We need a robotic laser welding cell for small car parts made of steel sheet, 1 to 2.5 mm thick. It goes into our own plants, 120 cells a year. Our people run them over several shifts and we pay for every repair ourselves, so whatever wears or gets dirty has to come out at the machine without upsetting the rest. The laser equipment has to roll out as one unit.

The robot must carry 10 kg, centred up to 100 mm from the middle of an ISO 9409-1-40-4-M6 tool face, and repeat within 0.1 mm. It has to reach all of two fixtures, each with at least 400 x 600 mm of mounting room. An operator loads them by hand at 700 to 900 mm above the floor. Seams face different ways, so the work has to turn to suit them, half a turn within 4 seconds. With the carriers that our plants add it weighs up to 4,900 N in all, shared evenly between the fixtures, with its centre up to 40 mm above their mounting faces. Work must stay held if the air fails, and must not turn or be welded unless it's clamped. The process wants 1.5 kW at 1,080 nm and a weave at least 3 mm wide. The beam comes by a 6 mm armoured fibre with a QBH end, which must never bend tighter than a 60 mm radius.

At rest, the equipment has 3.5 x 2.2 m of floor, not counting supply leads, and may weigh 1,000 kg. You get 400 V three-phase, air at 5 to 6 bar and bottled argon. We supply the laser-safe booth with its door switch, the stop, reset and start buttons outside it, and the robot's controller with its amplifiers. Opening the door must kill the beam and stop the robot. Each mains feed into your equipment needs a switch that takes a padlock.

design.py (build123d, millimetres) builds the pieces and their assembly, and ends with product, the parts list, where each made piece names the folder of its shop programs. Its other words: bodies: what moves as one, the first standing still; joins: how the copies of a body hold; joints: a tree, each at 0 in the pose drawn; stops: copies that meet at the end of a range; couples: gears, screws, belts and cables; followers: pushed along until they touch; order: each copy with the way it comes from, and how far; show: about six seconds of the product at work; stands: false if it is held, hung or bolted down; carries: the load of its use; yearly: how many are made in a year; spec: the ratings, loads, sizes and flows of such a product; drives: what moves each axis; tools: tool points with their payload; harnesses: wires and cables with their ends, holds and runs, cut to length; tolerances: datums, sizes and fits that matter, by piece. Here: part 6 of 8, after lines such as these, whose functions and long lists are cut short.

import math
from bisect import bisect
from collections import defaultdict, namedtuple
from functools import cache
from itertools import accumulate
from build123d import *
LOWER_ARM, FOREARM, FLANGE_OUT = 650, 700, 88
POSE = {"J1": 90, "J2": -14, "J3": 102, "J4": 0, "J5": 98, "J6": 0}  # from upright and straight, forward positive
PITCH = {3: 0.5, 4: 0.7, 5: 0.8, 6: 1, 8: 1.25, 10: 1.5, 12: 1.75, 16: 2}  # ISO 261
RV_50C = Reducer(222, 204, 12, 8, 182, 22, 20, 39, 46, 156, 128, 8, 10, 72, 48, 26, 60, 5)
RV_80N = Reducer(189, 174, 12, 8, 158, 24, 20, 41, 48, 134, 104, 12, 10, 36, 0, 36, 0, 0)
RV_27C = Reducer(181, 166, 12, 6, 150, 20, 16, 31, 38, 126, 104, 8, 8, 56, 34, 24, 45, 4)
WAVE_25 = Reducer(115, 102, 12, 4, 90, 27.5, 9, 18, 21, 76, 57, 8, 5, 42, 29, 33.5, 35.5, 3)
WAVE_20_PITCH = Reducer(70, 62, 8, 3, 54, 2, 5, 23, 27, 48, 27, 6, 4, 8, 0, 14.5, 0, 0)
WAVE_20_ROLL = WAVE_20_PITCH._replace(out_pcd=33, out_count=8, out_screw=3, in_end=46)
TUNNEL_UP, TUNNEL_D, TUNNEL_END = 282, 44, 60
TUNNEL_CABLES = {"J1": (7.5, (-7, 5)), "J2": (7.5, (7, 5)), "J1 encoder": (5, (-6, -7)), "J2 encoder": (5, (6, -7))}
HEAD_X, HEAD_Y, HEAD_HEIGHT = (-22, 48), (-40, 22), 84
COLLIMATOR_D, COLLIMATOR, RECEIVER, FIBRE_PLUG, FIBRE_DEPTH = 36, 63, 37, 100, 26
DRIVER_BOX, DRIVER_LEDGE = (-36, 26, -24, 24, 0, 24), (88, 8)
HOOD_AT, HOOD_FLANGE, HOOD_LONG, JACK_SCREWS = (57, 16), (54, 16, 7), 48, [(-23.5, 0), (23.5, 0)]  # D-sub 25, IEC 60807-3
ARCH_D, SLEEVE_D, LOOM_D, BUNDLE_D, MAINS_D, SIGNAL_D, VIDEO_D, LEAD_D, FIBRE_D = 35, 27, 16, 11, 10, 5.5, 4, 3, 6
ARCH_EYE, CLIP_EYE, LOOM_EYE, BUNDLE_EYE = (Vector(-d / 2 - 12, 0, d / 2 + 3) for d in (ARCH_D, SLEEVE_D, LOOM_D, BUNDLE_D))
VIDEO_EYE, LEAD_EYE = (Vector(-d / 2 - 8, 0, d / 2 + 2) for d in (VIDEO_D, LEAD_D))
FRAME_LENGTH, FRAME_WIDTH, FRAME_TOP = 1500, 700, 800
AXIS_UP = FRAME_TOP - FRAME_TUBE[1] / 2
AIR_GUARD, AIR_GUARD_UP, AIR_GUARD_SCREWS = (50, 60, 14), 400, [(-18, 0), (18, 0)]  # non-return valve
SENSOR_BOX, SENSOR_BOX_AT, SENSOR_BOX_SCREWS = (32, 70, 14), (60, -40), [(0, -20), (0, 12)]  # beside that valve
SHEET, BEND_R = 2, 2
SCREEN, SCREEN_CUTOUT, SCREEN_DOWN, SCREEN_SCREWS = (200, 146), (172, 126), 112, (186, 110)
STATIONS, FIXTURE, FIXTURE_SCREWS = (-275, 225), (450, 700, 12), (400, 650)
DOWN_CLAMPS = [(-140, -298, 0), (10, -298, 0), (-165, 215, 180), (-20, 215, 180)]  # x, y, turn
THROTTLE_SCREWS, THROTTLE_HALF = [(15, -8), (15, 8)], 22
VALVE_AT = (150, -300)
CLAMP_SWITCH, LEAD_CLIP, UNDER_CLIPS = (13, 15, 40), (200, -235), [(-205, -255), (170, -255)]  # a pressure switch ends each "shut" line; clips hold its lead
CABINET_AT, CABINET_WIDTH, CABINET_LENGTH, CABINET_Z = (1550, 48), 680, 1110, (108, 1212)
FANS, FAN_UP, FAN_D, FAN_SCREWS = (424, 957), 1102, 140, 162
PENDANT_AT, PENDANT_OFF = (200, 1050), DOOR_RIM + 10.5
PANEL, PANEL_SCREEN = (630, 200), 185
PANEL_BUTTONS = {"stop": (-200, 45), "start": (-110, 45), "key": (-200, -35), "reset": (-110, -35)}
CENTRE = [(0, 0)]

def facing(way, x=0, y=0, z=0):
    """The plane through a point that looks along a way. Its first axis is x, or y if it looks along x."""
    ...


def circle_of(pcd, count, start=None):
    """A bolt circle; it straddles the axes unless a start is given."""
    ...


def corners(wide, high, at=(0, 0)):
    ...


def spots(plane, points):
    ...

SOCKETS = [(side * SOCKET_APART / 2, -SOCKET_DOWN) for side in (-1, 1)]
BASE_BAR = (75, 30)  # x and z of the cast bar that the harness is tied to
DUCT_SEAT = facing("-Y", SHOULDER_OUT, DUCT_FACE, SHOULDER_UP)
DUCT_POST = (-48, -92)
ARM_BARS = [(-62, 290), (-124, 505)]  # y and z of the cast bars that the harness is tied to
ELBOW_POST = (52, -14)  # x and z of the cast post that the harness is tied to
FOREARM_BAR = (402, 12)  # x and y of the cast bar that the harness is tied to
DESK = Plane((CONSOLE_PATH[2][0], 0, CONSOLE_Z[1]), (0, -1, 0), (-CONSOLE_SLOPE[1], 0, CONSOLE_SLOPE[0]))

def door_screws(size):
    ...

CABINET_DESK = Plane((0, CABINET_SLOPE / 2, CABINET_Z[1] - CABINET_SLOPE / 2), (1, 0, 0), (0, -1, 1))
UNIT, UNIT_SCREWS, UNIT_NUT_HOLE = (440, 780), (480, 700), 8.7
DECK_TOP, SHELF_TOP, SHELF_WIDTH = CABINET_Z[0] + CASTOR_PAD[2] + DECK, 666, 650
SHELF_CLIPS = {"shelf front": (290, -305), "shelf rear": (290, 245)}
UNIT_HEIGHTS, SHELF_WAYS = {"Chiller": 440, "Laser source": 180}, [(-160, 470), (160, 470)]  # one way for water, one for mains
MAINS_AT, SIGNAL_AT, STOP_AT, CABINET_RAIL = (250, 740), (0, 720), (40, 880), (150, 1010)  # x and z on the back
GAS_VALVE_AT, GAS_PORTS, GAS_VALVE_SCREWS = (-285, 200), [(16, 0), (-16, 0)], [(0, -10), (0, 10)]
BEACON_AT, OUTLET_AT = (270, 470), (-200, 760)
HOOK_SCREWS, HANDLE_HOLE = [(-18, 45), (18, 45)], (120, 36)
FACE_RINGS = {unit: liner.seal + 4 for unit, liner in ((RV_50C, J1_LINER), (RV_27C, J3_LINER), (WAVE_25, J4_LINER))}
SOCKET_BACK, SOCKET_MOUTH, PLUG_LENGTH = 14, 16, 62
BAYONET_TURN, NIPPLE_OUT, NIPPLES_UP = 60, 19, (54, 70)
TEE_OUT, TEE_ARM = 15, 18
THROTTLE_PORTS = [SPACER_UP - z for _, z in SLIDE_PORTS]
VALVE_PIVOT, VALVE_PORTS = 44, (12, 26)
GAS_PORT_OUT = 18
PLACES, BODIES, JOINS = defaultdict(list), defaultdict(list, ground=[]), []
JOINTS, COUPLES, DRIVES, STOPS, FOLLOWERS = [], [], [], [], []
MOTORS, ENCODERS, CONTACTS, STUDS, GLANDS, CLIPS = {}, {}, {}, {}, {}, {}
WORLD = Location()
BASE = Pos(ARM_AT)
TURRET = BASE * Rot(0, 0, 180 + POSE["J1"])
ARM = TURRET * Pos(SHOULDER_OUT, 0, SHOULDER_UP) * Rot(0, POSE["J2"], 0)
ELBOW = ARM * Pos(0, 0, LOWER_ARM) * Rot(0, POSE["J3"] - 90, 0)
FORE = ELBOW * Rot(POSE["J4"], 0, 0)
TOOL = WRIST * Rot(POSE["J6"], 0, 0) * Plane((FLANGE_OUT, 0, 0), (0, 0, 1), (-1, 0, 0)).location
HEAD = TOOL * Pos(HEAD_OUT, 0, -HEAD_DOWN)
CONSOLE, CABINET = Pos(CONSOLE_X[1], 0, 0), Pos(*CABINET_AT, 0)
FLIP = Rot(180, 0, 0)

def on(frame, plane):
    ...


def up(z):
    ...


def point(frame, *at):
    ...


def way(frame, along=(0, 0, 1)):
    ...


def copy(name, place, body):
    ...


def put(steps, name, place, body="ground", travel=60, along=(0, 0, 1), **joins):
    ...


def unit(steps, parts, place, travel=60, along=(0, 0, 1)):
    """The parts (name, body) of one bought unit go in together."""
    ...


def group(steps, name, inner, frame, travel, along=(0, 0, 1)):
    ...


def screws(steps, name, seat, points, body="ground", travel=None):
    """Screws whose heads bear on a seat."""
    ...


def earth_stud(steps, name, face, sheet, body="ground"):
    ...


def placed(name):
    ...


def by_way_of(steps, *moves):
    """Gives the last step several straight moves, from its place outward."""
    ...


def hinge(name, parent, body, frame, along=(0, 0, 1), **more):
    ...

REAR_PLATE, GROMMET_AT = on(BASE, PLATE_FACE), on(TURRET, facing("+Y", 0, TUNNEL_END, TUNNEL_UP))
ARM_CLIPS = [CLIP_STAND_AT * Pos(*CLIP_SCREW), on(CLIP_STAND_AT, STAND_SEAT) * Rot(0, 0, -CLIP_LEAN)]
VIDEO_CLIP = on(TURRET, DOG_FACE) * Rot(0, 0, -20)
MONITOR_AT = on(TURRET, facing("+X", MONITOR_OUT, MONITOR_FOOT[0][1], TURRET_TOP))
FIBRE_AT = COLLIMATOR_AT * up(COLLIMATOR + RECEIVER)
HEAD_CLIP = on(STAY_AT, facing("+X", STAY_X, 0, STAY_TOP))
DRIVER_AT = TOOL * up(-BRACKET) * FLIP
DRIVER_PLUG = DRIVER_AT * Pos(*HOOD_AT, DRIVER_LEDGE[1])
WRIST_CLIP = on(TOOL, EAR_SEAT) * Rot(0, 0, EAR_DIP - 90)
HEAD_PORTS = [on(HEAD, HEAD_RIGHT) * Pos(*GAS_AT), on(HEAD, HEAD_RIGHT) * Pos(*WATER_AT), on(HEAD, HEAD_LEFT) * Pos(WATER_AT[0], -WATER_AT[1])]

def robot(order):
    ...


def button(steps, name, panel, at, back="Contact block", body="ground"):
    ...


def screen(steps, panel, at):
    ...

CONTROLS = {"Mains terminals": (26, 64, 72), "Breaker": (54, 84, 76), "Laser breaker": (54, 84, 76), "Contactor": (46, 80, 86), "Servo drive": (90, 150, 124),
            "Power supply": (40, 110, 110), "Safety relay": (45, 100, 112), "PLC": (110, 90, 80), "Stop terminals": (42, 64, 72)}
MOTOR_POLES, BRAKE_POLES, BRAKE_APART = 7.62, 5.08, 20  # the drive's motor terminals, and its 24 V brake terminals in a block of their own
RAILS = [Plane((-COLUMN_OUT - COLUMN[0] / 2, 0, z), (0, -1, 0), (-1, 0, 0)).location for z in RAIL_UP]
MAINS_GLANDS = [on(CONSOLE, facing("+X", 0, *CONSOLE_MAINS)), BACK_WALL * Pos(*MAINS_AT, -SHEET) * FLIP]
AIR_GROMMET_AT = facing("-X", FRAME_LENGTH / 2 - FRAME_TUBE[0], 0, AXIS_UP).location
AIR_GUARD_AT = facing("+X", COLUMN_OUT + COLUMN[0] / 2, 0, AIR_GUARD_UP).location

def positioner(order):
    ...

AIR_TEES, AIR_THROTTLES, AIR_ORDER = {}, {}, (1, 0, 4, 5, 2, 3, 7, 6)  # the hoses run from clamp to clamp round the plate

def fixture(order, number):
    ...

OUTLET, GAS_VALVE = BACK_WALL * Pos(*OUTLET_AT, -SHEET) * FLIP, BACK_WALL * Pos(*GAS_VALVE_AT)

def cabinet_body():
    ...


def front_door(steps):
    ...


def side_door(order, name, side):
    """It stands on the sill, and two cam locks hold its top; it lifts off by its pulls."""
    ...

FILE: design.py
def cabinet(order):
    steps, middle = cabinet_body(), CABINET * Pos(0, CABINET_LENGTH / 2)
    near = on(CABINET, Plane((-CABINET_WIDTH / 2, 0, 0), (0, -1, 0), (-1, 0, 0)))
    outside = lambda y, z, out=0: near * Pos(-y, z, out)
    for k, y in enumerate(FANS, 1):
        parts = unit(steps, [("Fan frame", "ground"), ("Fan impeller", f"fan {k}")], outside(y, FAN_UP, -SHEET))
        by_way_of(steps, (60, 0, 0), (0, 0, -260), (-300, 0, 0))
        put(steps, "Fan guard", outside(y, FAN_UP))
        screws(steps, "Cap screw M4x10", outside(y, FAN_UP, 2), circle_of(FAN_SCREWS, 4))
        hinge(f"fan {k}", "ground", f"fan {k}", outside(y, FAN_UP, -25))
        DRIVES.append({"joint": f"fan {k}", "by": parts, "rated": 0.05, "peak": 0.08, "speed": 15000})
    put(steps, "Beacon", CABINET * Pos(*BEACON_AT, CABINET_Z[1]))
    put(steps, "Ring nut", placed("Beacon-1") * up(-SHEET - 6))
    by_way_of(steps, (0, 0, -300), (300, 0, 0))
    for name, z in (("Chiller", DECK_TOP), ("Laser source", SHELF_TOP)):
        put(steps, name, middle * up(z))
        by_way_of(steps, (0, 0, 70), (-700, 0, 0))
        for side in (-1, 1):
            screws(steps, "Button screw M6x10", middle * up(z + 2.5), [p for p in corners(*UNIT_SCREWS) if side * p[0] > 0])
            by_way_of(steps, (0, 0, 90), (300 * side, 0, 0))
    panel, place = [], on(CABINET, CABINET_DESK)
    sheet = put(panel, "Cabinet panel", place)
    earth_stud(panel, "panel", place * FLIP, sheet)
    JOINS.extend([pin, sheet, "weld"] for pin in screws(panel, "Weld stud", place * FLIP, door_screws(PANEL)))
    screen(panel, place * up(SHEET), (PANEL_SCREEN, 0))
    for kind, name in (("stop", "Stop button"), ("start", "Push button"), ("key", "Key switch"), ("reset", "Push button")):
        CONTACTS["laser " + kind] = button(panel, name, place * up(SHEET), PANEL_BUTTONS[kind])
    group(steps, "cabinet panel", panel, place, 80)
    for side in (-1, 1):
        screws(steps, "Lock nut M4", place * up(-SHEET) * FLIP, [p for p in door_screws(PANEL) if side * p[0] > 0])
        by_way_of(steps, way(place, (0, 0, -70)), (0, 0, -220), (100 * side, 0, 0))
    put(steps, "Pendant hook", outside(*PENDANT_AT))
    screws(steps, "Button screw M4x8", outside(*PENDANT_AT, SHEET), HOOK_SCREWS)
    group(order, "cabinet", steps, WORLD, 200, (0, -1, 0))
    side_door(order, "near door", -1)
    side_door(order, "far door", 1)
    front_door(order)
    order.append({"put": [copy(name, outside(*PENDANT_AT, PENDANT_OFF), "ground") for name in ("Pendant", "Pendant glass", "Pendant stop", "Pendant selector")], "path": [[0, 0, 18], [-50, 0, 0]]})
    JOINS.append(["Pendant-1", "Pendant hook-1", "rests"])


ORDER = []
robot(ORDER)
positioner(ORDER)
fixture(ORDER, 1)
fixture(ORDER, 2)
cabinet(ORDER)


# ================================================================ wiring
# Supplies, and what hangs on them:
#   400 V three-phase, 10 A, from the robot's controller, which stands apart: its six servo amplifiers feed the motors through the left
#     base socket (J1, J2: AWG18, 5 A rated, 15 A peak; J3: AWG20, 3 A; J4 to J6: AWG24, 1 A), as do its six 24 V 0.5 A brake outputs.
#   5 V 0.6 A from that controller: the six encoders, on screened cables through the right base socket.
#   3.6 V from the cell on the battery board: the encoders' turn counters while the controller is off.
#   400 V three-phase, 10 A, from the mains to the console: terminals, lockable main switch, breaker, contactor, servo drive, positioner motor with brake and encoder.
#   24 V 5 A from the console's supply: PLC, screen, safety relay, and the drive's logic and brake.
#   Stop circuit: the console's button, the cabinet's two in series, the pendant's (by dry contacts of the robot's controller), the outside station's and the booth's
#     door switch each open two channels of the safety relay. Any one drops the laser's interlock and the controller's stop channels at once,
#     and, when the positioner has braked, the drive's STO and the contactor.
#   The only reset and the only cycle start are on the station outside the booth's door; like the door switch it is fixed to the booth, and its cable ends open.
#     The operator clamps the work, presses the console's green button ("loaded"), leaves, shuts the door, resets and starts.
#     The console's key chooses automatic or set-up; at set-up the relay keeps the beam locked and the PLC refuses the start.
#   Fieldbus: the robot's controller commands the positioner through the PLC and reads back its angle, the buttons and the mode.
#     A pressure switch at the far end of each fixture's "shut" line, behind its hand valve, has its own PLC input.
#     The PLC turns the frame and releases the weld only while both are shut. The controller gives the laser its beam and gas commands.
#   400 V three-phase, 16 A, from the mains to the cabinet: terminals, isolator, breaker, then laser source and chiller.
#   24 V 6 A from the laser source: fans, beacon, screen, buttons, gas valve, and the head's mirror driver.
#     That feeds the galvanometers and, at 12 V 1 A, the camera and through it the monitor.
#   Earth: from each set of mains terminals to a stud of its housing, and from there to every door; the arm's through its left socket.
#   Water from the chiller: one circuit for the source, one through the fibre plug and then the head. Its flow and heat contact locks the beam.
#   Air at 5 to 6 bar from the shop's regulator, through a non-return valve and the positioner's tail shaft: a hand valve for the eight clamps of each fixture.
#   Argon at 20 l/min from the bottle's regulator, through the cabinet's gas valve to the nozzle.
HARNESSES = []
X, Y, Z = (1, 0, 0), (0, 1, 0), (0, 0, 1)


def end(on_copy, by, frame, out=Z, row=X, **more):
    return {"on": on_copy, "by": by, "at": point(frame), "out": way(frame, out), "row": way(frame, row), **more}


def open_end(at, out):
    return {"by": "open", "at": list(at), "out": list(out)}


def stripped(frame, along, **more):
    """Where a cable's sheath ends and its cores go on loose."""
    return {"by": "strip", "at": point(frame), "along": way(frame, along), **more}


def hold(frame, at, along, **by):
    return {**by, "at": point(frame, *at), "along": way(frame, along)}


def led(frame, *points):
    return [point(frame, *at) for at in points]


def harness(name, ends, runs, holds=None, **more):
    """Each free length stands behind the end or hold that it starts from."""
    lengths = iter(FREE_LENGTHS.get(name, ()))
    for run in runs:
        via = run["via"] if isinstance(run, dict) else run
        via[:] = [item for stop in via[:-1] for item in ([stop, next(lengths, 0)] if isinstance(stop, str) else [stop])] + via[-1:]
    HARNESSES.append({"name": name, "ends": ends, "holds": holds or {}, "runs": runs, **more})


def line(kind, d, start, finish, **more):
    return {"kind": kind, "d": d, "from": start, "to": finish, **more}


def link(name, kind, d, start, finish, via=(), holds=None, after=None, **more):
    """One cable or hose between two units."""
    harness(name, {"a": start, "b": finish}, [["a", *via, "b"]], holds, cables=[line(kind, d, "a", "b", **more)], **({"after": after} if after else {}))


def sleeved(*via):
    return {"via": list(via), "cover": "braid"}


def motor_plug(joint):
    brake, socket = MOTORS[joint]
    return end(brake, "M23 6" if "130" in brake or "100" in brake else "Micro-Fit 2x3", socket, X, Y, keyed="by the length of its branch")


def encoder_plug(joint):
    part, socket = ENCODERS[joint]
    return end(part, "M12 8" if "encoder" in part else "JST GH 6", socket, X, Y, keyed="by the length of its branch")

def arm_harness():
    """Inside the castings only single wires and pairs of 1.8 at most lie loose side by side. They bear a twist of 1,100 degrees a metre;
    the stretches along the axes ask 910 at J1 and 770 at J4. Outside, the same cores run in sheaths"""
    wires, cables = [], []
    for k, (gauge, amps) in enumerate(((18, 5), (18, 5), (20, 3), (24, 1), (24, 1), (24, 1))):
        joint = f"J{k + 1}"
        winding = [(f"{joint} {net}", *core) for net, *core in (("U", "red", amps), ("V", "white", amps), ("W", "black", amps), ("PE", "green-yellow", 0))]
        brake = [(f"{joint} brake+", "yellow", 0.5), (f"{joint} brake-", "blue", 0.5)]
        encoder = [(f"{joint} {net}", *core) for net, *core in (("5V", "red", 0.1), ("0V", "black", 0.1), ("D+", "blue", 0), ("D-", "white", 0))]
        backup = [("VBAT", "orange", 0.001), ("GND", "grey", 0.001)]  # joins the encoder's pairs on the socket's cups
        power, signal = ([[net, str(6 * k + pin), str(pin), *core] for pin, (net, *core) in enumerate(nets, 1)] for nets in (winding + brake, encoder + backup))
        to_motor, to_encoder = (f"{name} sheath" if name in TUNNEL_CABLES else name for name in (joint, f"{joint} encoder"))
        wires += [[net, f"power.{cup}", f"{to_motor}.{pin}", f"AWG{gauge} PTFE 600 V {colour}", load] for net, cup, pin, colour, load in power[:4]]
        wires += [[net, f"battery.{2 * k + pin}", f"signal.{6 * k + 4 + pin}", f"AWG26 PTFE {colour}", load] for pin, (net, colour, load) in enumerate(backup, 1)]
        cables += [line("2x0.14 PTFE robot pair", 1.7, "power", to_motor, cores=power[4:]), line("2x0.14 PTFE robot pair", 1.7, "signal", to_encoder, cores=signal[:2]),
                   line("2x0.08 screened PTFE robot pair", 1.8, "signal", to_encoder, cores=signal[2:4]), line("2x0.14 PTFE robot pair", 1.7, "signal", to_encoder, cores=signal[4:])]
        for name, kind, inside in ((joint, "4x0.85 + 2x0.14 PUR 600 V servo cable", power), (f"{joint} encoder", "6x0.14 screened twisted-pair PUR cable", signal)):
            if name in TUNNEL_CABLES:
                cables.append(line(kind, TUNNEL_CABLES[name][0], f"{name} sheath", name, cores=[[net, pin, pin, *core] for net, _, pin, *core in inside]))
    wires += [["SENSE", "battery.13", "signal.37", "AWG26 PTFE violet"], ["GND", "battery.14", "signal.38", "AWG26 PTFE grey"]]
    backs = [REAR_PLATE * Pos(*at, 3 - SOCKET_BACK) * FLIP for at in SOCKETS]
    cups = [(k % 6 - 2.5, k // 6 - 2.5) for k in range(36)] + [(-0.5, 3.5), (0.5, 3.5)]
    contacts = lambda back, count, pitch: {str(pin): point(back, pitch * x, pitch * y, 0) for pin, (x, y) in enumerate(cups[:count], 1)}
    duct = on(TURRET, DUCT_SEAT)
    outside = {"J1": [(-15, 150, 292), (-70, 215, 360)], "J2": [(14, 125, 266), (62, 175, 245)],
               "J1 encoder": [(-12, 125, 310), (-55, 170, 400)], "J2 encoder": [(10, 130, 290), (55, 205, 280)]}
    harness("Arm", after="Forearm-1", wires=wires, cables=cables,
            ends={"power": end("Panel socket-1", "solder", backs[0], pins=contacts(backs[0], 36, 4.5)), "signal": end("Encoder socket-1", "solder", backs[1], pins=contacts(backs[1], 38, 3.5)),
                  "battery": {"board": "Battery board-1", "ref": "J1"}, **{joint: {**motor_plug(joint), "fitted_in_place": True} for joint in POSE},
                  **{f"{joint} encoder": {**encoder_plug(joint), "fitted_in_place": True} for joint in POSE},
                  **{f"{name} sheath": stripped(GROMMET_AT * Pos(*at, -24), Z, body="turret") for name, (_, at) in TUNNEL_CABLES.items()}},
            holds={"base": hold(BASE, (BASE_BAR[0], 20, BASE_BAR[1] + 13), (-0.5, -0.87, 0), tie="Base-1"),
                   "tunnel": hold(TURRET, (0, 0, TUNNEL_UP - 30), Z),
                   **{f"{name} seal": hold(GROMMET_AT, (*at, -4), Z, by="Tunnel grommet-1") for name, (_, at) in TUNNEL_CABLES.items()},
                   "duct": hold(duct, (DUCT_POST[0] - 10, DUCT_POST[1] + 6, 17), (0.4, 0.7, 0.6), tie="Cable duct-1"),
                   "low": hold(ARM, (0, ARM_BARS[0][0] - 12, ARM_BARS[0][1]), (0.6, -0.1, 0.8), tie="Lower arm-1"),
                   "high": hold(ARM, (0, ARM_BARS[1][0] - 12, ARM_BARS[1][1]), (-0.6, -0.1, 0.8), tie="Lower arm-1"),
                   "elbow": hold(ELBOW, (ELBOW_POST[0], 10, ELBOW_POST[1] + 12), (0.8, -0.6, 0), tie="Elbow-1"),
                   "fore": hold(FORE, (FOREARM_BAR[0], FOREARM_BAR[1] - 10, -8), (0.8, 0, 0.6), tie="Forearm-1")},
            runs=[sleeved("power", "base"), sleeved("signal", "base"), sleeved("battery", "signal"),
                  ["base", *led(BASE, (35, -18, 55), (0, 0, 120), (0, 0, 200)), "tunnel"],
                  *[["tunnel", f"{name} sheath", f"{name} seal", *led(TURRET, *points), name] for name, points in outside.items()],
                  sleeved("tunnel", *led(TURRET, (0, -30, TUNNEL_UP), (-4, -95, TUNNEL_UP - 6)), *led(duct, (-85, -128, 16)), "duct"),
                  ["duct", *led(duct, (-35, -50, 28), (-10, -15, 5)), *led(ARM, (0, -88, 35), (-15, -82, 110), (-28, -68, 220)), "low"],
                  sleeved("low", *led(ARM, (30, -104, 400)), "high"),
                  ["high", *led(ARM, (-22, -155, 580), (-5, -180, 625), (0, -135, LOWER_ARM)), *led(ELBOW, (0, -80, 0), (-3, -30, 0), (15, 15, 0)), "elbow",
                   *led(ELBOW, (100, 0, 0), (190, 0, 0), (320, 5, -25)), "fore"],
                  sleeved("elbow", *led(ELBOW, (78, -5, 28), (50, 10, 58), (10, 55, 58), (0, 78, 25)), "J3"),
                  sleeved("elbow", *led(ELBOW, (80, 0, 28), (65, 45, 58), (35, 100, 48), (21, 112, 18)), "J4"),
                  ["fore", *led(FORE, (440, 14, 25), (485, 22, 27)), "J5"], ["fore", "J6"],
                  ["elbow", *led(ELBOW, (78, -5, 28), (50, 14, 58), (12, 62, 58), (2, 85, 25)), "J3 encoder"],
                  ["elbow", *led(ELBOW, (80, 0, 28), (62, 45, 58), (29, 100, 48), (14, 112, 18)), "J4 encoder"],
                  ["fore", *led(FORE, (440, 14, 27), (485, 27, 27)), "J5 encoder"], ["fore", "J6 encoder"]])
    earth("Arm earth", end("Panel socket-1", "solder", backs[0] * Pos(16.5, 0)), lug("arm", (0, -1, 0)), led(REAR_PLATE, (-4, -8, -36)), "Forearm-1")
    for k, (at, socket, plug, drawn) in enumerate(zip(SOCKETS, ("Panel socket-1", "Encoder socket-1"), ("M40", "M23"), ("Cable plug-1", "Encoder plug-1"))):
        coil = [(780 + r * math.sin(a), 1130 - r * math.cos(a), 10 + 19 * k) for n in range(17) for a, r in [(n * math.pi / 4, 215 - 3 * n)]]
        link(("Motor cable", "Encoder cable")[k], ("37-core motor cable", "26-core screened encoder cable")[k], (18, 14)[k],
             end(socket, plug, REAR_PLATE * Pos(*at, 3 + PLUG_LENGTH), drawn=drawn), open_end((900, 1010, 10 + 19 * k), (-0.7, -0.7, 0)),
             [*led(BASE, (440, at[0], 45), (485, at[0], -60), (490, at[0] - 20, -560)), *led(WORLD, *coil)], amps=(5, 0.6)[k])


def gas_port(k):
    return end("Gas valve-1", "fitting", GAS_VALVE * Pos(*GAS_PORTS[k], -GAS_PORT_OUT) * FLIP)


ARCH = [(130, -240, 80), (215, -120, 350), (270, -10, 490), (170, 110, 350), (410, 170, 80)]


def umbilical():
    """From the lower arm to the ear behind the wrist the conduit is one free arch, which takes up the turns of J3 to J6. From there on it is fixed to the head:
    it rises behind it and comes down in line with the fibre plug. The armoured fibre bends on 60 at least"""
    rear = CABINET * Pos(0, (CABINET_LENGTH + UNIT[1]) / 2)
    source = lambda x, z=OUTLET_AT[1]: on(rear, facing("+Y", x, 0, z))
    driver = lambda y: on(DRIVER_AT, facing("+X", DRIVER_BOX[1], y, 16))
    nipple = lambda k: end("Fibre plug-1", "fitting", on(FIBRE_AT, facing("-Y", 0, -NIPPLE_OUT, NIPPLES_UP[k])))
    port = lambda k: end(f"Push fitting-{k + 1}", "fitting", HEAD_PORTS[k] * up(14))
    ends = {"source": end("Laser source-1", "lead", source(OUTLET_AT[0])), "control": end("Laser source-1", "M12 8", source(-140), fitted_in_place=True),
            "flow": end("Chiller-1", "fitting", source(-190, 400)), "return": end("Chiller-1", "fitting", source(-160, 400)), "gas": gas_port(1),
            "monitor": end("Monitor-1", "M8 4", MONITOR_AT * Pos(40, 8) * FLIP), "camera": end("Camera-1", "M8 4", HEAD * Pos(26, HEAD_Y[1] + 22, 165)),
            "fibre": end("Fibre boot-1", "lead", FIBRE_AT * up(FIBRE_PLUG)),
            "driver": end("Mirror driver-1", "D-sub 25", DRIVER_PLUG * up(HOOD_LONG), drawn="Driver plug-1", fitted_in_place=True),
            "nozzle": port(0), "cool": nipple(1), "warm": port(2)}
    holds = {"gland": hold(OUTLET, (0, 0, 10), Z, by="Gland-1"), "head": hold(HEAD_CLIP, CLIP_EYE, (0, -1, 0), by="Hose clip-1"),
             "front": hold(VIDEO_CLIP, VIDEO_EYE, (0, -1, 0), by="Cable clip-1"),
             **{f"clip {k}": hold(clip, ARCH_EYE, Y, by=f"Conduit clip-{k}") for k, clip in enumerate([*ARM_CLIPS, WRIST_CLIP], 1)}}
    harness("Umbilical", ends, holds=holds, after="@cabinet",
            cables=[line("black armoured fibre", FIBRE_D, "source", "fibre"), line("white 8-core screened robot cable", 6, "control", "driver", amps=2),
                    line("video and supply robot cable", 4, "camera", "monitor", amps=0.5), line("blue PU hose 6x4", 6, "gas", "nozzle"),
                    line("white PU hose 6x4", 6, "flow", "cool"), line("white PU hose 6x4", 6, "warm", "return")],
            runs=[["source", "gland"], ["control", "gland"],
                  *[[name, *led(CABINET, (x, 1020, 470), (x, 1020, 690)), "gland"] for name, x in (("flow", -190), ("return", -170))],
                  {"via": ["gland", *led(WORLD, (1340, 1330, 640), (1280, 1400, 160), (1050, 1450, 16), (400, 1520, 16), (-250, 1400, 16), (-330, 1050, 60), (-200, 930, 330)),
                           *led(TURRET, (71, -200, -105), (105, -200, 35), (117, -200, 242), (110, -195, 443)), "clip 1"], "cover": "grey conduit 20"},
                  ["gas", *led(WORLD, (1225, 1280, 130), (1050, 1390, 5), (400, 1440, 5), (-90, 1370, 30), (-160, 1200, 450)), *led(TURRET, (-39, -175, 51), (97, -185, 110), (177, -175, 199), (223, -170, 354), (190, -170, 470), (70, -145, 580)), "clip 1"],
                  ["monitor", *led(TURRET, (140, 118, 255), (135, 85, 228), (150, 35, 200)), "front", *led(TURRET, (125, -95, 262), (160, -150, 320), (164, -160, 446), (60, -135, 570)), "clip 1"],
                  {"via": ["clip 1", "clip 2", *led(ELBOW, *ARCH), "clip 3"], "cover": "grey conduit 26"},
                  {"via": ["clip 3", *led(TOOL, (0, 90, -40), (30, 80, 40), (40, 60, 160), (110, 10, 235), (180, -20, 205)), "head"], "cover": "grey conduit 20"},
                  ["head", "fibre"],
                  ["head", *led(FIBRE_AT, (-14, -12, 90), (-32, -34, 30)), *led(HEAD, (-8, -72, 140), (-5, -95, 45)), "nozzle"],
                  ["head", *led(FIBRE_AT, (22, -6, 100), (55, -40, 82), (35, -75, 72)), "cool"],
                  ["head", *led(FIBRE_AT, (16, 10, 90), (36, 38, 30)), *led(HEAD, (66, 50, 140), (58, 77, 70)), "warm"],
                  ["head", *led(TOOL, (180, -24, 130), (118, -52, 60), (108, -48, -150), (HOOD_AT[0], -HOOD_AT[1], -150)), "driver"],
                  ["head", *led(FIBRE_AT, (4, 20, 92), (0, 58, 35)), "camera"]])
    link("Head water link", "white PU hose 6x4", 6, nipple(0), port(1), led(HEAD, (26, -75, 215), (32, -85, 140), (39, -92, 62)))
    for name, y, target, plug, via in (("Mirror x cable", -18, *MOTORS["mirror x"], led(HEAD, (-50, 50, 115), (-5, 90, 65))),
                                       ("Mirror y cable", 0, *MOTORS["mirror y"], led(HEAD, (-72, -4, 127), (-40, -42, 134), (-12, -52, 152)))):
        link(name, "grey screened cable", 3, end("Mirror driver-1", "JST GH 6", driver(y)), end(target, "lead", plug), via, amps=1)
    link("Camera supply", "2x0.25 cable", 3, end("Mirror driver-1", "JST GH 2", driver(-9)), end("Camera-1", "lead", on(HEAD, facing("-X", 8, HEAD_Y[1] + 26, 135))),
         led(HEAD, (-58, 28, 142)), amps=0.7)


def clamp_hose(name, start, finish):
    FREE_LENGTHS[name] = [round(1.01 * Edge.make_spline([start["at"], finish["at"]], [start["out"], -Vector(finish["out"])]).length)]
    link(name, "red PU hose 8x5", 8, start, finish)


def air_lines():
    for number in (1, 2):
        valve = Pos(STATIONS[number - 1] + VALVE_AT[0], VALVE_AT[1], FRAME_TOP + FIXTURE[2])
        for side, z in enumerate(VALVE_PORTS):
            start = end(f"Hand valve-{number}", "fitting", on(valve, facing("-X", -44, 0, z)))
            for k in AIR_ORDER:
                tee, port = AIR_TEES[number, k][side]
                inlet, outlet = [end(tee, "fitting", port * Rot(0, 0, turn) * Pos(TEE_ARM, 0, TEE_OUT), X, Y) for turn in ((0, 180) if k < len(DOWN_CLAMPS) else (180, 0))]
                name = f"Air {number}{'abcdefgh'[k]} {('open', 'shut')[side]}"
                if throttle := AIR_THROTTLES.get((number, k)):
                    ahead, behind = [end(throttle, "fitting", placed(throttle) * Pos(0, y * THROTTLE_HALF, THROTTLE_PORTS[side]), (0, y, 0)) for y in (-1, 1)]
                    clamp_hose(name + " feed", start, ahead)
                    start = behind
                clamp_hose(name, start, inlet)
                start = outlet
    inlets = [on(Pos(x + VALVE_AT[0], VALVE_AT[1], FRAME_TOP + FIXTURE[2]), facing("-Y", 0, -30, 20)) for x in STATIONS]
    guard = lambda side: end("Air guard-1", "fitting", AIR_GUARD_AT * Pos(0, side * AIR_GUARD[1] / 2, 12), (0, side, 0))
    link("Air mains", "blue PU hose 8x5", 8, open_end((1120, 500, 5), (0, -1, 0)), guard(-1), led(WORLD, (1120, 300, 10), (1105, 60, 200)))
    ends = {"1": end("Hand valve-1", "fitting", inlets[0]), "2": end("Hand valve-2", "fitting", inlets[1]), "guard": guard(1),
            "tee": {"by": "splice", "at": [150, -400, 715], "along": list(X), "body": "frame"}}
    for number, x in ((1, -8), (2, 8)):
        ends[f"switch {number}"] = end(f"Clamp switch-{number}", "lead", placed(f"Clamp switch-{number}") * up(CLAMP_SWITCH[2]))
        ends[f"box {number}"] = end("Sensor box-1", "M8 3", placed("Sensor box-1") * Pos(x, SENSOR_BOX[1] / 2, SENSOR_BOX[2] / 2), Y, fitted_in_place=True, keyed="by number")
    holds = {"axis": hold(AIR_GROMMET_AT, (0, 0, -2), (0, 0, -1), by="Hose grommet-1"), "tail": hold(placed(CLIPS["tail"]), BUNDLE_EYE, (0, -1, 0), by=CLIPS["tail"]),
             **{name: hold(placed(clip), LEAD_EYE, (0, -1, 0), by=clip) for name, clip in CLIPS.items() if "Lead" in clip}}
    harness("Air supply", ends, holds=holds,
            runs=[["1", *led(WORLD, (-95, -400, 815), (40, -405, 745)), "tee"], ["2", *led(WORLD, (400, -400, 805), (380, -410, 730)), "tee"],
                  ["tee", *led(WORLD, (90, -380, 670), (110, -300, 595), (350, -150, 640), (600, 0, AXIS_UP)), "axis",
                   *led(WORLD, (850, 0, AXIS_UP), (990, 0, AXIS_UP), (1065, 0, 690), (1073, 0, 590)), "tail", "guard"],
                  ["switch 1", "plate 1", "under 1", "under 2", *led(WORLD, (520, -200, 775), (620, -20, AXIS_UP)), "axis"],
                  ["switch 2", "plate 2", *led(WORLD, (520, -200, 785), (620, -20, AXIS_UP + 5)), "axis"], ["tail", "box 1"], ["tail", "box 2"]],
            cables=[line("black PU hose 8x5", 8, "tee", "1"), line("black PU hose 8x5", 8, "tee", "2"), line("blue PU hose 8x5", 8, "guard", "tee"),
                    *[line("2x0.14 PUR robot cable", LEAD_D, f"switch {number}", f"box {number}", cores=cores(0.1, "+24V", f"CLAMPED{number}")) for number in (1, 2)]])


def terminals(name, side, along=0, out=45, number=1):
    """A row of screw terminals on top (1) or underneath (-1) a unit on a rail."""
    unit_copy = f"{name}-{number}"
    return end(unit_copy, "ferrule", placed(unit_copy) * Pos(along, side * CONTROLS[name][1] / 2, out), (0, side, 0), pitch=5)


def contacts(name, across=0):
    return end(CONTACTS[name], "ferrule", placed(CONTACTS[name]) * Pos(0, across, -46) * FLIP, pitch=5)


def poles(name):
    """The two rows of a main switch."""
    return {row: {**contacts(name, across), "pitch": 9} for row, across in (("in", 13), ("out", -13))}


def through(name, outward=1):
    return hold(placed(GLANDS[name]), (0, 0, 4), (0, 0, outward), by=GLANDS[name])


def lug(name, out):
    return end(STUDS[name], "ring M6", placed(STUDS[name]), out, Z)


def earth(name, start, finish, via=(), after=None):
    harness(name, {"a": start, "b": finish}, [["a", *via, "b"]], wires=[["PE", "a.1", "b.1", "2.5 mm2 flex green-yellow"]], **({"after": after} if after else {}))


def cores(amps, *nets):
    colours = iter(("brown", "black", "grey", "blue", "white", "red", "violet", "orange"))
    return [[net, str(pin), str(pin), "green-yellow" if net == "PE" else next(colours), 0 if net == "PE" else amps] for pin, net in enumerate(nets, 1)]


def panel_wires(name, size, start, finish, via, amps, *nets, after=None):
    """Single wires, tied together, from terminals to terminals."""
    harness(name, {"a": start, "b": finish}, [{"via": ["a", *via, "b"], "cover": "ties"}],
            wires=[[net, f"a.{pin}", f"b.{pin}", f"{size} mm2 flex {colour}", load] for net, pin, _, colour, load in cores(amps, *nets)], **({"after": after} if after else {}))


def console_wiring():
    low, high, phases, wall, after = *RAILS, ("L1", "L2", "L3"), "@console back", "@console"
    link("Console mains", "4x1.5 cable", MAINS_D, open_end((-760, 700, 5), (0, -1, 0)), terminals("Mains terminals", -1),
         [*led(WORLD, (-750, 440, 10), (-760, 325, 112), (-790, 215, 160)), "gland", *led(WORLD, (-1040, 195, 170), (-1105, 140, 195))],
         {"gland": hold(MAINS_GLANDS[0], (0, 0, 6), (0, 0, -1), by="Mains gland-1")}, wall, cores=cores(8, *phases, "PE"))
    harness("Console isolator", {"mains": terminals("Mains terminals", 1, 0, 20), "breaker": terminals("Breaker", 1, 0, 25), **poles("console isolator")},
            holds={"side": hold(placed(CLIPS["console"]), LOOM_EYE, Y, by=CLIPS["console"]), "fork": hold(WORLD, (-1000, 252, 640), Z)}, after=after,
            cables=[line("3x1.5 flexible cable", 6.7, "mains", "in", cores=cores(8, *phases)), line("3x1.5 flexible cable", 6.7, "out", "breaker", cores=cores(8, "T1", "T2", "T3"))],
            runs=[["mains", *led(WORLD, (-1080, 135, 385), (-1040, 235, 420)), "side"], ["breaker", *led(WORLD, (-1080, 105, 398), (-1040, 230, 430)), "side"],
                  {"via": ["side", "fork"], "cover": "ties"}, ["fork", *led(WORLD, (-995, 185, 740), (-975, 165, 795)), "in"], ["fork", *led(WORLD, (-975, 190, 735)), "out"]])
    panel_wires("Drive earth", 1.5, terminals("Mains terminals", 1), terminals("Servo drive", 1, -35, 90), led(low, (-90, 85, 75), (-10, 100, 90)), 0, "PE", after="PLC-1")
    earth("Console earth", terminals("Mains terminals", -1, 0, 20), lug("console", (0, -1, 0)), led(WORLD, (-1082, 180, 228)), after)
    earth("Hatch earth", lug("hatch rim", Y), lug("hatch", (0, -1, 0)), led(WORLD, (-1172, 215, 410), (-1180, 165, 375)), "@hatch")
    panel_wires("Contactor feed", 1.5, terminals("Breaker", -1, 8, 25), terminals("Contactor", -1, 0, 25), led(low, (-35, -72, 25)), 7, *phases, after="PLC-1")
    panel_wires("Drive feed", 1.5, terminals("Contactor", 1, 0, 25), terminals("Servo drive", 1, -25, 25), led(low, (12, 100, 25)), 7, *phases, after="PLC-1")
    panel_wires("Supply feed", 1.5, terminals("Breaker", -1, -10, 48), terminals("Power supply", -1, 0, 80), led(low, (-75, -70, 80), (-80, -20, 112), (-85, 60, 100)), 0.5, "L1", "L2", after="PLC-1")
    for k, name in enumerate(("Safety relay", "PLC")):
        panel_wires(f"{name} feed", 0.75, terminals("Power supply", 1, 0, 25 + 20 * k), terminals(name, 1, -40 * k, 25 + 20 * k), led(high, (-65 + 20 * k, 85 + 10 * k, 25 + 20 * k)), 1, "+24V", "0V", after="PLC-1")
    panel_wires("Supply earth", 1.5, terminals("Mains terminals", 1, 0, 32), terminals("Power supply", -1, -12, 32), [], 0, "PE", after="PLC-1")
    panel_wires("Drive logic", 0.75, terminals("Power supply", -1, 8, 48), terminals("Servo drive", 1, -15, 45), led(low, (-50, 72, 46), (15, 98, 45)), 2, "+24V", "0V", after="PLC-1")
    panel_wires("Relay status", 0.5, terminals("Safety relay", -1, 0, 15), terminals("PLC", -1, -40, 15), led(high, (-25, -78, 15)), 0.1, "SAFE", after="PLC-1")
    panel_wires("Contactor coil", 0.75, terminals("Safety relay", -1, 0, 55), terminals("Contactor", 1, -10, 55), [], 0.3, "K+", "K-", "EDM", "EDMR", after="PLC-1")
    panel_wires("Safe torque off", 0.75, terminals("Safety relay", -1, 0, 70), terminals("Servo drive", 1, -15, 65), led(low, (-15, 88, 68), (20, 100, 66)), 0.1, "STO1", "STO2", "STO 0V", after="PLC-1")
    link("Stop circuit", "8x0.25 cable", SIGNAL_D, terminals("Safety relay", 1, 0, 85), open_end((-1130, 700, 4), (0, -1, 0)),
         [*led(high, (-95, 120, 85), (-160, 50, 80), (-200, -200, 70)), "floor", *led(WORLD, (-1130, 300, 8))],
         {"floor": through("robot")}, "PLC-1", cores=cores(0.1, "EMG1", "EMG1R", "EMG2", "EMG2R", "PENDANT1", "PENDANT1R", "PENDANT2", "PENDANT2R"))
    link("Booth door switch", "4x0.5 cable", SIGNAL_D, terminals("Safety relay", 1, 0, 55), open_end((-790, 700, 4), (0, -1, 0)),
         [*led(WORLD, (-1115, 75, 590), (-1075, 172, 600)), "wall", *led(WORLD, (-812, 182, 540), (-805, 260, 200), (-792, 420, 8))], {"wall": through("booth")}, wall,
         cores=cores(0.1, "DOOR1", "DOOR1R", "DOOR2", "DOOR2R"))
    station = cores(0.1, "GATE1", "GATE1R", "GATE2", "GATE2R", "S33", "S34", "+24V", "START")  # stop, reset and start buttons outside the booth's door
    harness("Outside station", {"relay": terminals("Safety relay", 1, 0, 12), "plc": terminals("PLC", 1, -15, 12), "sheath": stripped(Pos(-1074, 100, 560), Y),
                                "station": open_end((-825, 700, 4), (0, -1, 0))}, holds={"wall": through("station")}, after=wall,
            cables=[line("8x0.25 cable", SIGNAL_D, "sheath", "station", cores=station)],
            wires=[[net, f"relay.{k}" if k <= 6 else f"plc.{k - 6}", f"sheath.{k}", f"0.25 mm2 flex {colour}", load] for k, (net, _, _, colour, load) in enumerate(station, 1)],
            runs=[["relay", "sheath"], ["plc", *led(WORLD, (-1074, 15, 562)), "sheath"],
                  ["sheath", *led(WORLD, (-1055, 185, 558)), "wall", *led(WORLD, (-822, 200, 500), (-830, 280, 200), (-826, 430, 8)), "station"]])
    link("Robot bus", "Cat6 cable", SIGNAL_D, end("PLC-1", "RJ45", high * Pos(90, 25, 35), X, Y, fitted_in_place=True, keyed="by colour"), open_end((-700, 700, 4), (0, -1, 0)),
         [*led(WORLD, (-1075, -178, 495)), "wall", *led(WORLD, (-808, -185, 440), (-790, -110, 190), (-755, 110, 106), (-725, 315, 106), (-705, 470, 4))], {"wall": through("bus")}, wall)
    link("Clamp signals", "3x0.5 cable", SIGNAL_D, terminals("PLC", 1, -20, 52), end("Sensor box-1", "lead", placed("Sensor box-1") * Pos(0, -SENSOR_BOX[1] / 2, SENSOR_BOX[2] / 2), (0, -1, 0)),
         [*led(WORLD, (-1112, 20, 615), (-1075, 195, 636)), "wall", *led(WORLD, (-815, 222, 580), (-810, 300, 200), (-740, 430, 6), (0, 450, 4), (1000, 440, 4), (1130, 330, 20), (1105, 110, 170))],
         {"wall": through("air")}, wall, cores=cores(0.1, "+24V", "CLAMPED1", "CLAMPED2"))
    link("Drive bus", "Cat6 cable", 4, end("PLC-1", "RJ45", high * Pos(90, 0, 35), X, Y), end("Servo drive-1", "RJ45", low * Pos(110, 40, 35), X, Y), led(low, (175, 100, 35)), after="PLC-1")
    outlet = low * Pos(70, -75, 60)
    screws_at = [((k - 1.5) * MOTOR_POLES, 0, 0) for k in range(4)] + [((k - 0.5) * BRAKE_POLES, 0, BRAKE_APART) for k in range(2)]
    drive = end("Servo drive-1", "ferrule", outlet, (0, -1, 0), pins={str(pin): point(outlet, *at) for pin, at in enumerate(screws_at, 1)})
    link("Positioner motor cable", "servo cable 4x1.5 + 2x0.5 screened 1000 V", 10, drive, motor_plug("positioner"),
         led(WORLD, (-1122, -140, 150), (-1122, -215, 250), (-1110, -200, 520), (-1080, 0, 645), (-1085, 190, 650), (-1095, 205, 710)), after="PLC-1",
         cores=cores(6, "U", "V", "W", "PE") + [["BRAKE+", "5", "5", "white 0.5 mm2", 0.8], ["BRAKE-", "6", "6", "blue 0.5 mm2", 0.8]])
    link("Positioner encoder cable", "6x0.14 screened twisted-pair cable", 5, end("Servo drive-1", "D-sub 9", low * Pos(110, 10, 85), X, Y), encoder_plug("positioner"),
         led(WORLD, (-1145, -195, 380), (-1140, -170, 560), (-1120, 0, 670), (-1125, 140, 685)), after="PLC-1", cores=cores(0.1, "5V", "0V", "D+", "D-", "VBAT", "GND"))
    link("Screen cable", "data and supply cable", 5, end("PLC-1", "RJ45", high * Pos(70, 45, 35), Y), end("Touch screen-1", "RJ45", on(CONSOLE, DESK) * Pos(60, -SCREEN_DOWN, -28) * FLIP),
         led(WORLD, (-1150, -100, 650), (-1090, -130, 770), (-1045, -95, 825)), after=after, amps=0.4)
    for name, unit_end, switch, y, nets in (("stop", terminals("Safety relay", 1, 10, 70), contacts("stop"), -190, ("S11", "S12", "S21", "S22")),
                                            ("beam lock", terminals("Safety relay", 1, -14, 70), contacts("key", -9), 265, ("KEY", "KEYR")),
                                            ("loaded", terminals("PLC", 1, -15, 30), contacts("start"), 235, ("+24V", "LOADED")),
                                            ("key", terminals("PLC", 1, 5, 30), contacts("key", 9), 250, ("+24V", "MODE"))):
        panel_wires(f"Console {name}", 0.5, unit_end, switch, led(WORLD, (-1150, y / 2, 630), (-1060, y, 760)), 0.1, *nets, after=after)


def cabinet_wiring():
    front, rear = (CABINET_LENGTH - UNIT[1]) / 2, (CABINET_LENGTH + UNIT[1]) / 2
    top = lambda x, y, plug: end("Laser source-1", plug, CABINET * Pos(x, y, SHELF_TOP + UNIT_HEIGHTS["Laser source"]), keyed="coding pins")
    behind = lambda name, plug, x, z, **more: end(name, plug, on(CABINET, facing("+Y", x, rear, z)), **more)
    inlet, outlet = [lambda side, out, number=number: terminals("Mains terminals", side, 0, out, number) for number in (2, 3)]
    phases, rail, after = ("L1", "L2", "L3"), placed("DIN rail-3"), "Laser source-1"
    link("Cabinet mains", "4x2.5 cable", MAINS_D, open_end((1820, 1700, 5), (0, -1, 0)), inlet(-1, 45),
         [*led(CABINET, (260, 1330, 30), (250, 1220, 640)), "gland", *led(CABINET, (250, 1040, 790))],
         {"gland": hold(MAINS_GLANDS[1], (0, 0, 6), (0, 0, -1), by="Mains gland-2")}, after, cores=cores(13, *phases, "PE"))
    clips = {name: hold(placed(CLIPS[name]), LOOM_EYE, Y, by=CLIPS[name]) for name in (*SHELF_CLIPS, "door")}
    harness("Isolator", {"mains": inlet(1, 45), "breaker": terminals("Laser breaker", -1), **poles("cabinet isolator"),
                         "stops": terminals("Stop terminals", -1, 0, 40), "button": contacts("door stop")}, holds=clips, after=after,
            cables=[line("3x2.5 flexible cable", 8, "mains", "in", cores=cores(13, *phases)), line("3x2.5 flexible cable", 8, "out", "breaker", cores=cores(13, "T1", "T2", "T3")),
                    line("4x0.5 flexible cable 600 V", SIGNAL_D, "stops", "button", cores=cores(0.1, "LINK1", "STOP1R", "LINK2", "STOP2R"))],
            runs=[["mains", *led(CABINET, (258, 1010, 1110), (275, 960, 950), (272, 900, 720)), "shelf rear"],
                  ["breaker", *led(CABINET, (215, 1020, 830), (262, 940, 700)), "shelf rear"],
                  {"via": ["shelf rear", "shelf front", *led(CABINET, (268, 130, 720), (235, 50, 840)), "door"], "cover": "spiral"},
                  *[["door", *led(CABINET, (-10, 45, z), (-105, 105, z)), name] for name, z in (("in", 890), ("out", 866), ("button", 925))],
                  ["stops", *led(CABINET, (90, 1050, 860), (250, 975, 710)), "shelf rear"]])
    panel_wires("Breaker outlet", 2.5, terminals("Laser breaker", 1), outlet(1, 45), led(rail, (-8, 100, 45)), 13, *phases, after=after)
    link("Laser feed", "4x2.5 flexible cable", 9, outlet(-1, 45), behind(after, "ferrule", 70, 780, pitch=8), after=after, cores=cores(9, *phases, "PE"))
    link("Chiller feed", "4x2.5 flexible cable", 9, outlet(-1, 20), behind("Chiller-1", "ferrule", 160, 450, pitch=8), led(CABINET, (140, 1050, 760), (160, 1030, 620), (160, 1030, 510)),
         after=after, cores=cores(4, *phases, "PE"))
    earth("Cabinet earth", inlet(-1, 20), lug("cabinet", Y), after=after)
    earth("Outlet earth", inlet(1, 20), outlet(1, 20), led(rail, (20, 95, 20)), after)
    earth("Door earth", lug("front shelf", (0, -1, 0)), lug("front door", Y), led(CABINET, (215, 50, 700)), "@cabinet")
    earth("Panel earth", lug("roof", Y), lug("panel", (0, -1, 0)), led(CABINET, (0, 175, 1140)), "@cabinet panel")
    for name, side in (("near", -1), ("far", 1)):
        earth(f"Earth of the {name} door", lug(f"{name} shelf", (0, -1, 0)), lug(f"{name} door", (-side, 0, 0)), led(CABINET, (side * 305, 340, 735)), "@cabinet")
    link("Laser interface", "8x0.14 screened cable", SIGNAL_D, open_end((1550, 1700, 4), (0, -1, 0)), behind(after, "M12 8", *SIGNAL_AT, fitted_in_place=True, keyed="coding pins"),
         [*led(CABINET, (0, 1280, 30), (0, 1190, 640)), "gland"], {"gland": through("interface", -1)}, after,
         cores=cores(0.1, "ENABLE", "BEAM", "POWER", "POWER 0V", "GAS", "READY", "ALARM", "COM"))
    link("Chiller alarm", "2x0.34 cable", 4, behind("Chiller-1", "pluggable 3.81 2", 110, 480), behind(after, "pluggable 3.81 2", 110, 700, keyed="coding pins"),
         led(CABINET, (110, 1010, 560), (110, 1010, 660)), after=after, cores=cores(0.1, "FLOW", "FLOWR"))
    interlock = ("ILK1", "ILK1R", "ILK2", "ILK2R")
    link("Cabinet stop circuit", "8x0.25 cable", SIGNAL_D, {**terminals("Safety relay", 1, 0, 40), "after": "@console back"}, terminals("Stop terminals", -1, 0, 20),
         [*led(WORLD, (-1102, 80, 578), (-1060, 215, 585)), "console", *led(WORLD, (-818, 240, 525), (-818, 320, 200), (-750, 455, 6), (0, 475, 4), (900, 500, 4), (1120, 800, 4)),
          *led(CABINET, (-380, 1230, 4), (-120, 1260, 60), (20, 1200, 600), (40, 1165, 830)), "cabinet"],
         {"console": through("cabinet"), "cabinet": through("stop", -1)}, "@cabinet", cores=cores(0.1, "STOP1", "STOP1R", "STOP2", "STOP2R", *interlock))
    link("Laser stop", "4x0.5 cable", SIGNAL_D, terminals("Stop terminals", 1, -10, 20), contacts("laser stop"), led(CABINET, (30, 1020, 1110), (-60, 600, 900), (-170, 260, 1020)),
         after="@cabinet panel", cores=cores(0.1, "STOP1", "LINK1", "STOP2", "LINK2"))
    link("Laser interlock", "4x0.5 cable", SIGNAL_D, terminals("Stop terminals", 1, 10, 20), top(80, 900, "pluggable 3.81 4"), led(CABINET, (65, 1030, 1100), (78, 920, 990)), after=after, cores=cores(0.1, *interlock))
    link("Gas valve lead", "2x0.34 cable", 4, end("Gas valve-1", "lead", GAS_VALVE * Pos(0, 50, 14), Y), behind(after, "pluggable 3.81 2", -210, 700, keyed="coding pins"),
         led(CABINET, (-240, 1040, 520), (-220, 1012, 660)), after=after, cores=cores(0.2, "VALVE", "0V"))
    link("Gas supply", "blue PU hose 6x4", 6, open_end((1400, 1700, 5), (0, -1, 0)), gas_port(0), led(CABINET, (-240, 1260, 90), (-180, 1400, 5)))
    for k, x in enumerate((-80, -50)):
        link(("Laser water in", "Laser water out")[k], "blue PU hose 10x7", 10, end("Chiller-1", "fitting", on(CABINET, facing("+Y", x, rear, 400))),
             end("Laser source-1", "fitting", on(CABINET, facing("+Y", x, rear, 740))), led(CABINET, (x - 40, 1015, 480), (x - 60, 1020, 660)), after=after)
    for k, y in enumerate(FANS):
        link(f"Fan lead {k + 1}", "2x0.34 cable", 4, end(f"Fan frame-{k + 1}", "lead", PLACES["Fan frame"][k] * up(-50) * FLIP), top(-180, 420 + 450 * k, "pluggable 3.81 2"),
             led(CABINET, (-220, y, 1050)), after=after, cores=cores(0.75, "+24V", "0V"))
    panel_wires("Beacon lead", 0.5, end("Beacon-1", "lead", placed("Beacon-1") * up(-14) * FLIP), top(180, BEACON_AT[1], "pluggable 3.81 2"), [], 0.1, "LAMP", "0V", after=after)
    for k, name in enumerate(("start", "key", "reset"), 1):
        socket = top(-190 + 80 * (k % 2), 370 - 40 * (k // 2), "pluggable 3.81 2")
        panel_wires(f"Laser {name}", 0.5, contacts(f"laser {name}"), socket, [], 0.1, "+24V", name.upper(), after="@cabinet panel")
    link("Laser screen cable", "data and supply cable", 5, end("Touch screen-2", "RJ45", PLACES["Touch screen"][1] * up(-28) * FLIP), top(120, 380, "RJ45"), after="@cabinet panel", amps=0.4)
    link("Pendant cable", "pendant cable", 8, end("Pendant-1", "lead", PLACES["Pendant"][0] * Pos(0, -330, 17), (0, -1, 0)), open_end((1160, 1700, 5), (0, -1, 0)),
         led(WORLD, (1185, 270, 300), (1170, 480, 8), (1160, 1000, 5)), amps=0.5)


FREE_LENGTHS = {
    "Arm": [240, 240, 90, 285, 48, 20, 310, 48, 20, 220, 60, 20, 280, 60, 20, 245, 220, 435, 245, 405, 395, 240, 240, 155, 53, 255, 255, 160, 65], "Motor cable": [3695],
    "Encoder cable": [3700], "Air supply": [365, 415, 935, 605, 61, 95, 105, 385, 435, 95, 410, 90, 105],
    "Drive earth": [205], "Contactor feed": [80], "Drive feed": [105], "Supply feed": [245], "Safety relay feed": [80], "PLC feed": [135],
    "Contactor coil": [70], "Safe torque off": [120], "Drive bus": [185], "Laser water in": [460], "Laser water out": [460], "Fan lead 1": [305],
    "Fan lead 2": [325], "Laser start": [370], "Laser key": [345], "Laser reset": [345], "Laser screen cable": [380], "Pendant cable": [2085],
    "Umbilical": [175, 160, 480, 485, 4450, 3500, 185, 645, 262, 1880, 560, 32, 358, 220, 345, 460, 148], "Console mains": [650, 385],
    "Stop circuit": [605, 580], "Positioner motor cable": [1145], "Screen cable": [435], "Console stop": [500], "Console loaded": [535],
    "Console key": [605], "Arm earth": [90], "Console earth": [215], "Hatch earth": [200], "Cabinet mains": [1160, 295],
    "Chiller feed": [605], "Cabinet earth": [110], "Panel earth": [180], "Laser interface": [1175, 135], "Gas valve lead": [515],
    "Gas supply": [1020], "Beacon lead": [370], "Head water link": [260], "Mirror x cable": [240], "Mirror y cable": [210], "Camera supply": [160], "Air mains": [725], "Supply earth": [65], "Drive logic": [165],
    "Relay status": [75], "Booth door switch": [425, 1005], "Robot bus": [305, 1230], "Clamp signals": [540, 3195],
    "Positioner encoder cable": [730], "Console beam lock": [525], "Isolator": [645, 470, 570, 540, 340, 340, 400, 570], "Breaker outlet": [160],
    "Laser feed": [260], "Outlet earth": [215], "Door earth": [260], "Earth of the near door": [345], "Earth of the far door": [345],
    "Chiller alarm": [290], "Cabinet stop circuit": [440, 4515, 118], "Laser stop": [1165], "Laser interlock": [405],
    "Console isolator": [295, 320, 122, 260, 195], "Outside station": [75, 150, 305, 935],
}
arm_harness()
umbilical()
air_lines()
console_wiring()
cabinet_wiring()

# ================================================================ parts list
STEEL, SHEET_STEEL, GEAR_STEEL = "mild steel S235", "steel DC01", "alloy steel 42CrMo4"
IRON, CAST_ALLOY, ALLOY = "ductile iron", "aluminium A356", "aluminium 6061-T6"
CREAM, YELLOW, WHITE, SLATE, DARK = "#dcdcc4 paint", "#e2a400 paint", "#d8d8d6 paint", "#4c585e paint", "#242628 paint"
MOTOR_UNITS = {side: f"AC servomotor {side} flange, {rating}, with 24 V spring brake, 17-bit absolute encoder and shaft seal" for side, rating in
               ((130, "400 V 2 kW 6.4 N m"), (100, "400 V 1.5 kW 4.8 N m"), (80, "400 V 1 kW 3.2 N m"), (60, "400 V 200 W 0.64 N m"), (40, "400 V 150 W 0.48 N m"))}
REDUCER_UNITS = {RV_50C: "hollow cycloidal reducer 50C, 32.54 to 1, 490 N m, with main bearings and oil seal",
                 RV_80N: "cycloidal reducer 80N, 121 to 1, 784 N m, with main bearings and oil seal",
                 RV_27C: "hollow cycloidal reducer 27C, 36.57 to 1, 265 N m, with main bearings and oil seal",
                 WAVE_25: "strain wave reducer, hollow unit 25 with M5 output, 50 to 1, 39 N m, crossed roller bearing",
                 WAVE_20_PITCH: "strain wave reducer, flat unit 20 with input shaft, 80 to 1, 24 N m, crossed roller bearing",
                 WAVE_20_ROLL: "strain wave reducer, flat unit 20 with input shaft, 50 to 1, 17 N m, crossed roller bearing"}
MONITOR_UNIT, SCREEN_UNIT, PENDANT_UNIT = "8 inch video monitor 12 V 6 W", "7 inch touch screen display 24 V 8 W", "teach pendant"
GALVO_UNIT, FIBRE_UNIT = "galvanometer motor 15 mm with scan mirror and position sensor, 15 V 1 A", "water-cooled QBH fibre plug with boot"
PILLOW_UNIT, HINGE_UNIT = "pillow block bearing UCP210, for two set screws", "torque hinge 34 wide, 0.3 N m, 120 degrees"
CYLINDER_UNIT, SLIDE_UNIT = "compact air cylinder, bore 25, stroke 20", "twin-rod air cylinder, bore 16, stroke 10"
VALVE_UNIT, FAN_UNIT = "5/3 hand lever valve with detents and 8 mm fittings", "round fan 172 x 50 with brushless motor, 24 V 18 W"
CASTOR_UNIT, LOCK_UNIT = "braked swivel castor 80, nylon wheel, 108 high, 120 kg", "quarter-turn lock M22, 20 across flats, with wafers that lock both ends"
DOOR_HINGE_UNIT, TOGGLE_UNIT = "weld-on cabinet hinge 8 x 60, stops at 100 degrees", "horizontal toggle clamp, 900 N, M6 spindle, with grip"


def made(folder, material, finish, **more):
    return {"folder": folder, "material": material, "finish": finish, **more}


def bought(name, material, finish, grams, threads=None, **more):
    return {"bought": name, "material": material, "finish": finish, "grams": grams, **({"threads": threads} if threads else {}), **more}


def thread(d, z0, z1, points=CENTRE, pitch=None, male=False):
    return [{"male": male, "d": d, "pitch": pitch or PITCH[d], "from": [*p, z0], "to": [*p, z1]} for p in points]


def stud(d, length, pitch=None):
    return thread(d, 0, -length, pitch=pitch, male=True)


def side_thread(d, plane, depth, points=CENTRE):
    return [{"male": False, "d": d, "pitch": PITCH[d], "from": point(spot), "to": point(spot, 0, 0, -depth)} for spot in spots(plane, points)]


def output_threads(kind):
    return thread(kind.out_screw, kind.out, kind.out - 2 * kind.out_screw, circle_of(kind.out_pcd, kind.out_count))


def input_threads(kind):
    return thread(kind.in_screw, -kind.in_end, 2.5 * kind.in_screw - kind.in_end, circle_of(kind.in_pcd, 6))


NECK = stud(22, 14, 1.5)
PIECES = {
    "Pedestal foot": made("pedestal_foot", STEEL, DARK),
    "Pedestal column": made("pedestal_column", STEEL, DARK),
    "Pedestal top": made("pedestal_top", STEEL, DARK),
    "Base": made("base", IRON, CREAM),
    "Turret": made("turret", IRON, CREAM),
    "Lower arm": made("lower_arm", CAST_ALLOY, CREAM),
    "Elbow": made("elbow", CAST_ALLOY, CREAM),
    "Forearm": made("forearm", CAST_ALLOY, CREAM),
    "Wrist body": made("wrist_body", CAST_ALLOY, CREAM),
    "Cable duct": made("cable_duct", CAST_ALLOY, CREAM),
    "Duct cover": made("duct_cover", CAST_ALLOY, CREAM),
    "Arm dome": made("arm_dome", CAST_ALLOY, CREAM),
    "Elbow cover": made("elbow_cover", CAST_ALLOY, CREAM),
    "Elbow nose": made("elbow_nose", ALLOY, CREAM),
    "J4 flange": made("j4_flange", ALLOY, CREAM),
    "Side cover": made("side_cover", ALLOY, CREAM),
    "Wrist cap": made("wrist_cap", ALLOY, CREAM),
    "Connector plate": made("connector_plate", SHEET_STEEL, CREAM),
    "Arm cover": made("arm_cover", SHEET_STEEL, CREAM),
    "Hand hole cover": made("hand_hole_cover", SHEET_STEEL, CREAM),
    "Motor hood": made("motor_hood", SHEET_STEEL, "light grey paint"),
    "Monitor bracket": made("monitor_bracket", STEEL, "zinc steel"),
    "Conduit stay": made("conduit_stay", STEEL, DARK),
    "Wrist motor plate": made("wrist_motor_plate", STEEL, "zinc steel"),
    "Battery board": made("battery_board", "FR4", "green plastic"),
    "J1 wheel": made("j1_wheel", GEAR_STEEL, "steel"),
    "J3 wheel": made("j3_wheel", GEAR_STEEL, "steel"),
    "J4 wheel": made("j4_wheel", GEAR_STEEL, "steel"),
    "J1 pinion": made("j1_pinion", GEAR_STEEL, "steel"),
    "J3 pinion": made("j3_pinion", GEAR_STEEL, "steel"),
    "J4 pinion": made("j4_pinion", GEAR_STEEL, "steel"),
    "J1 liner": made("j1_liner", "stainless steel 304", "stainless steel"),
    "J3 liner": made("j3_liner", "stainless steel 304", "stainless steel"),
    "J4 liner": made("j4_liner", "stainless steel 304", "stainless steel"),
    "J4 motor plate": made("j4_motor_plate", ALLOY, "aluminium"),
    "Side gasket": made("side_gasket", "rubber NBR", "black rubber"),
    "Trunnion": made("trunnion", "steel C45", "blackened steel"),
    "Mitre shaft": made("mitre_shaft", "steel C45", "blackened steel"),
    "Tool flange": made("tool_flange", "steel C45", "blackened steel"),
    "Stop lever": made("stop_lever", "steel C45", "blackened steel"),
    "Stop dog": made("stop_dog", "steel C45", "blackened steel"),
    "Drive hub": made("drive_hub", "steel C45", "blackened steel"),
    "Locator": made("locator", "steel C45", "blackened steel"),
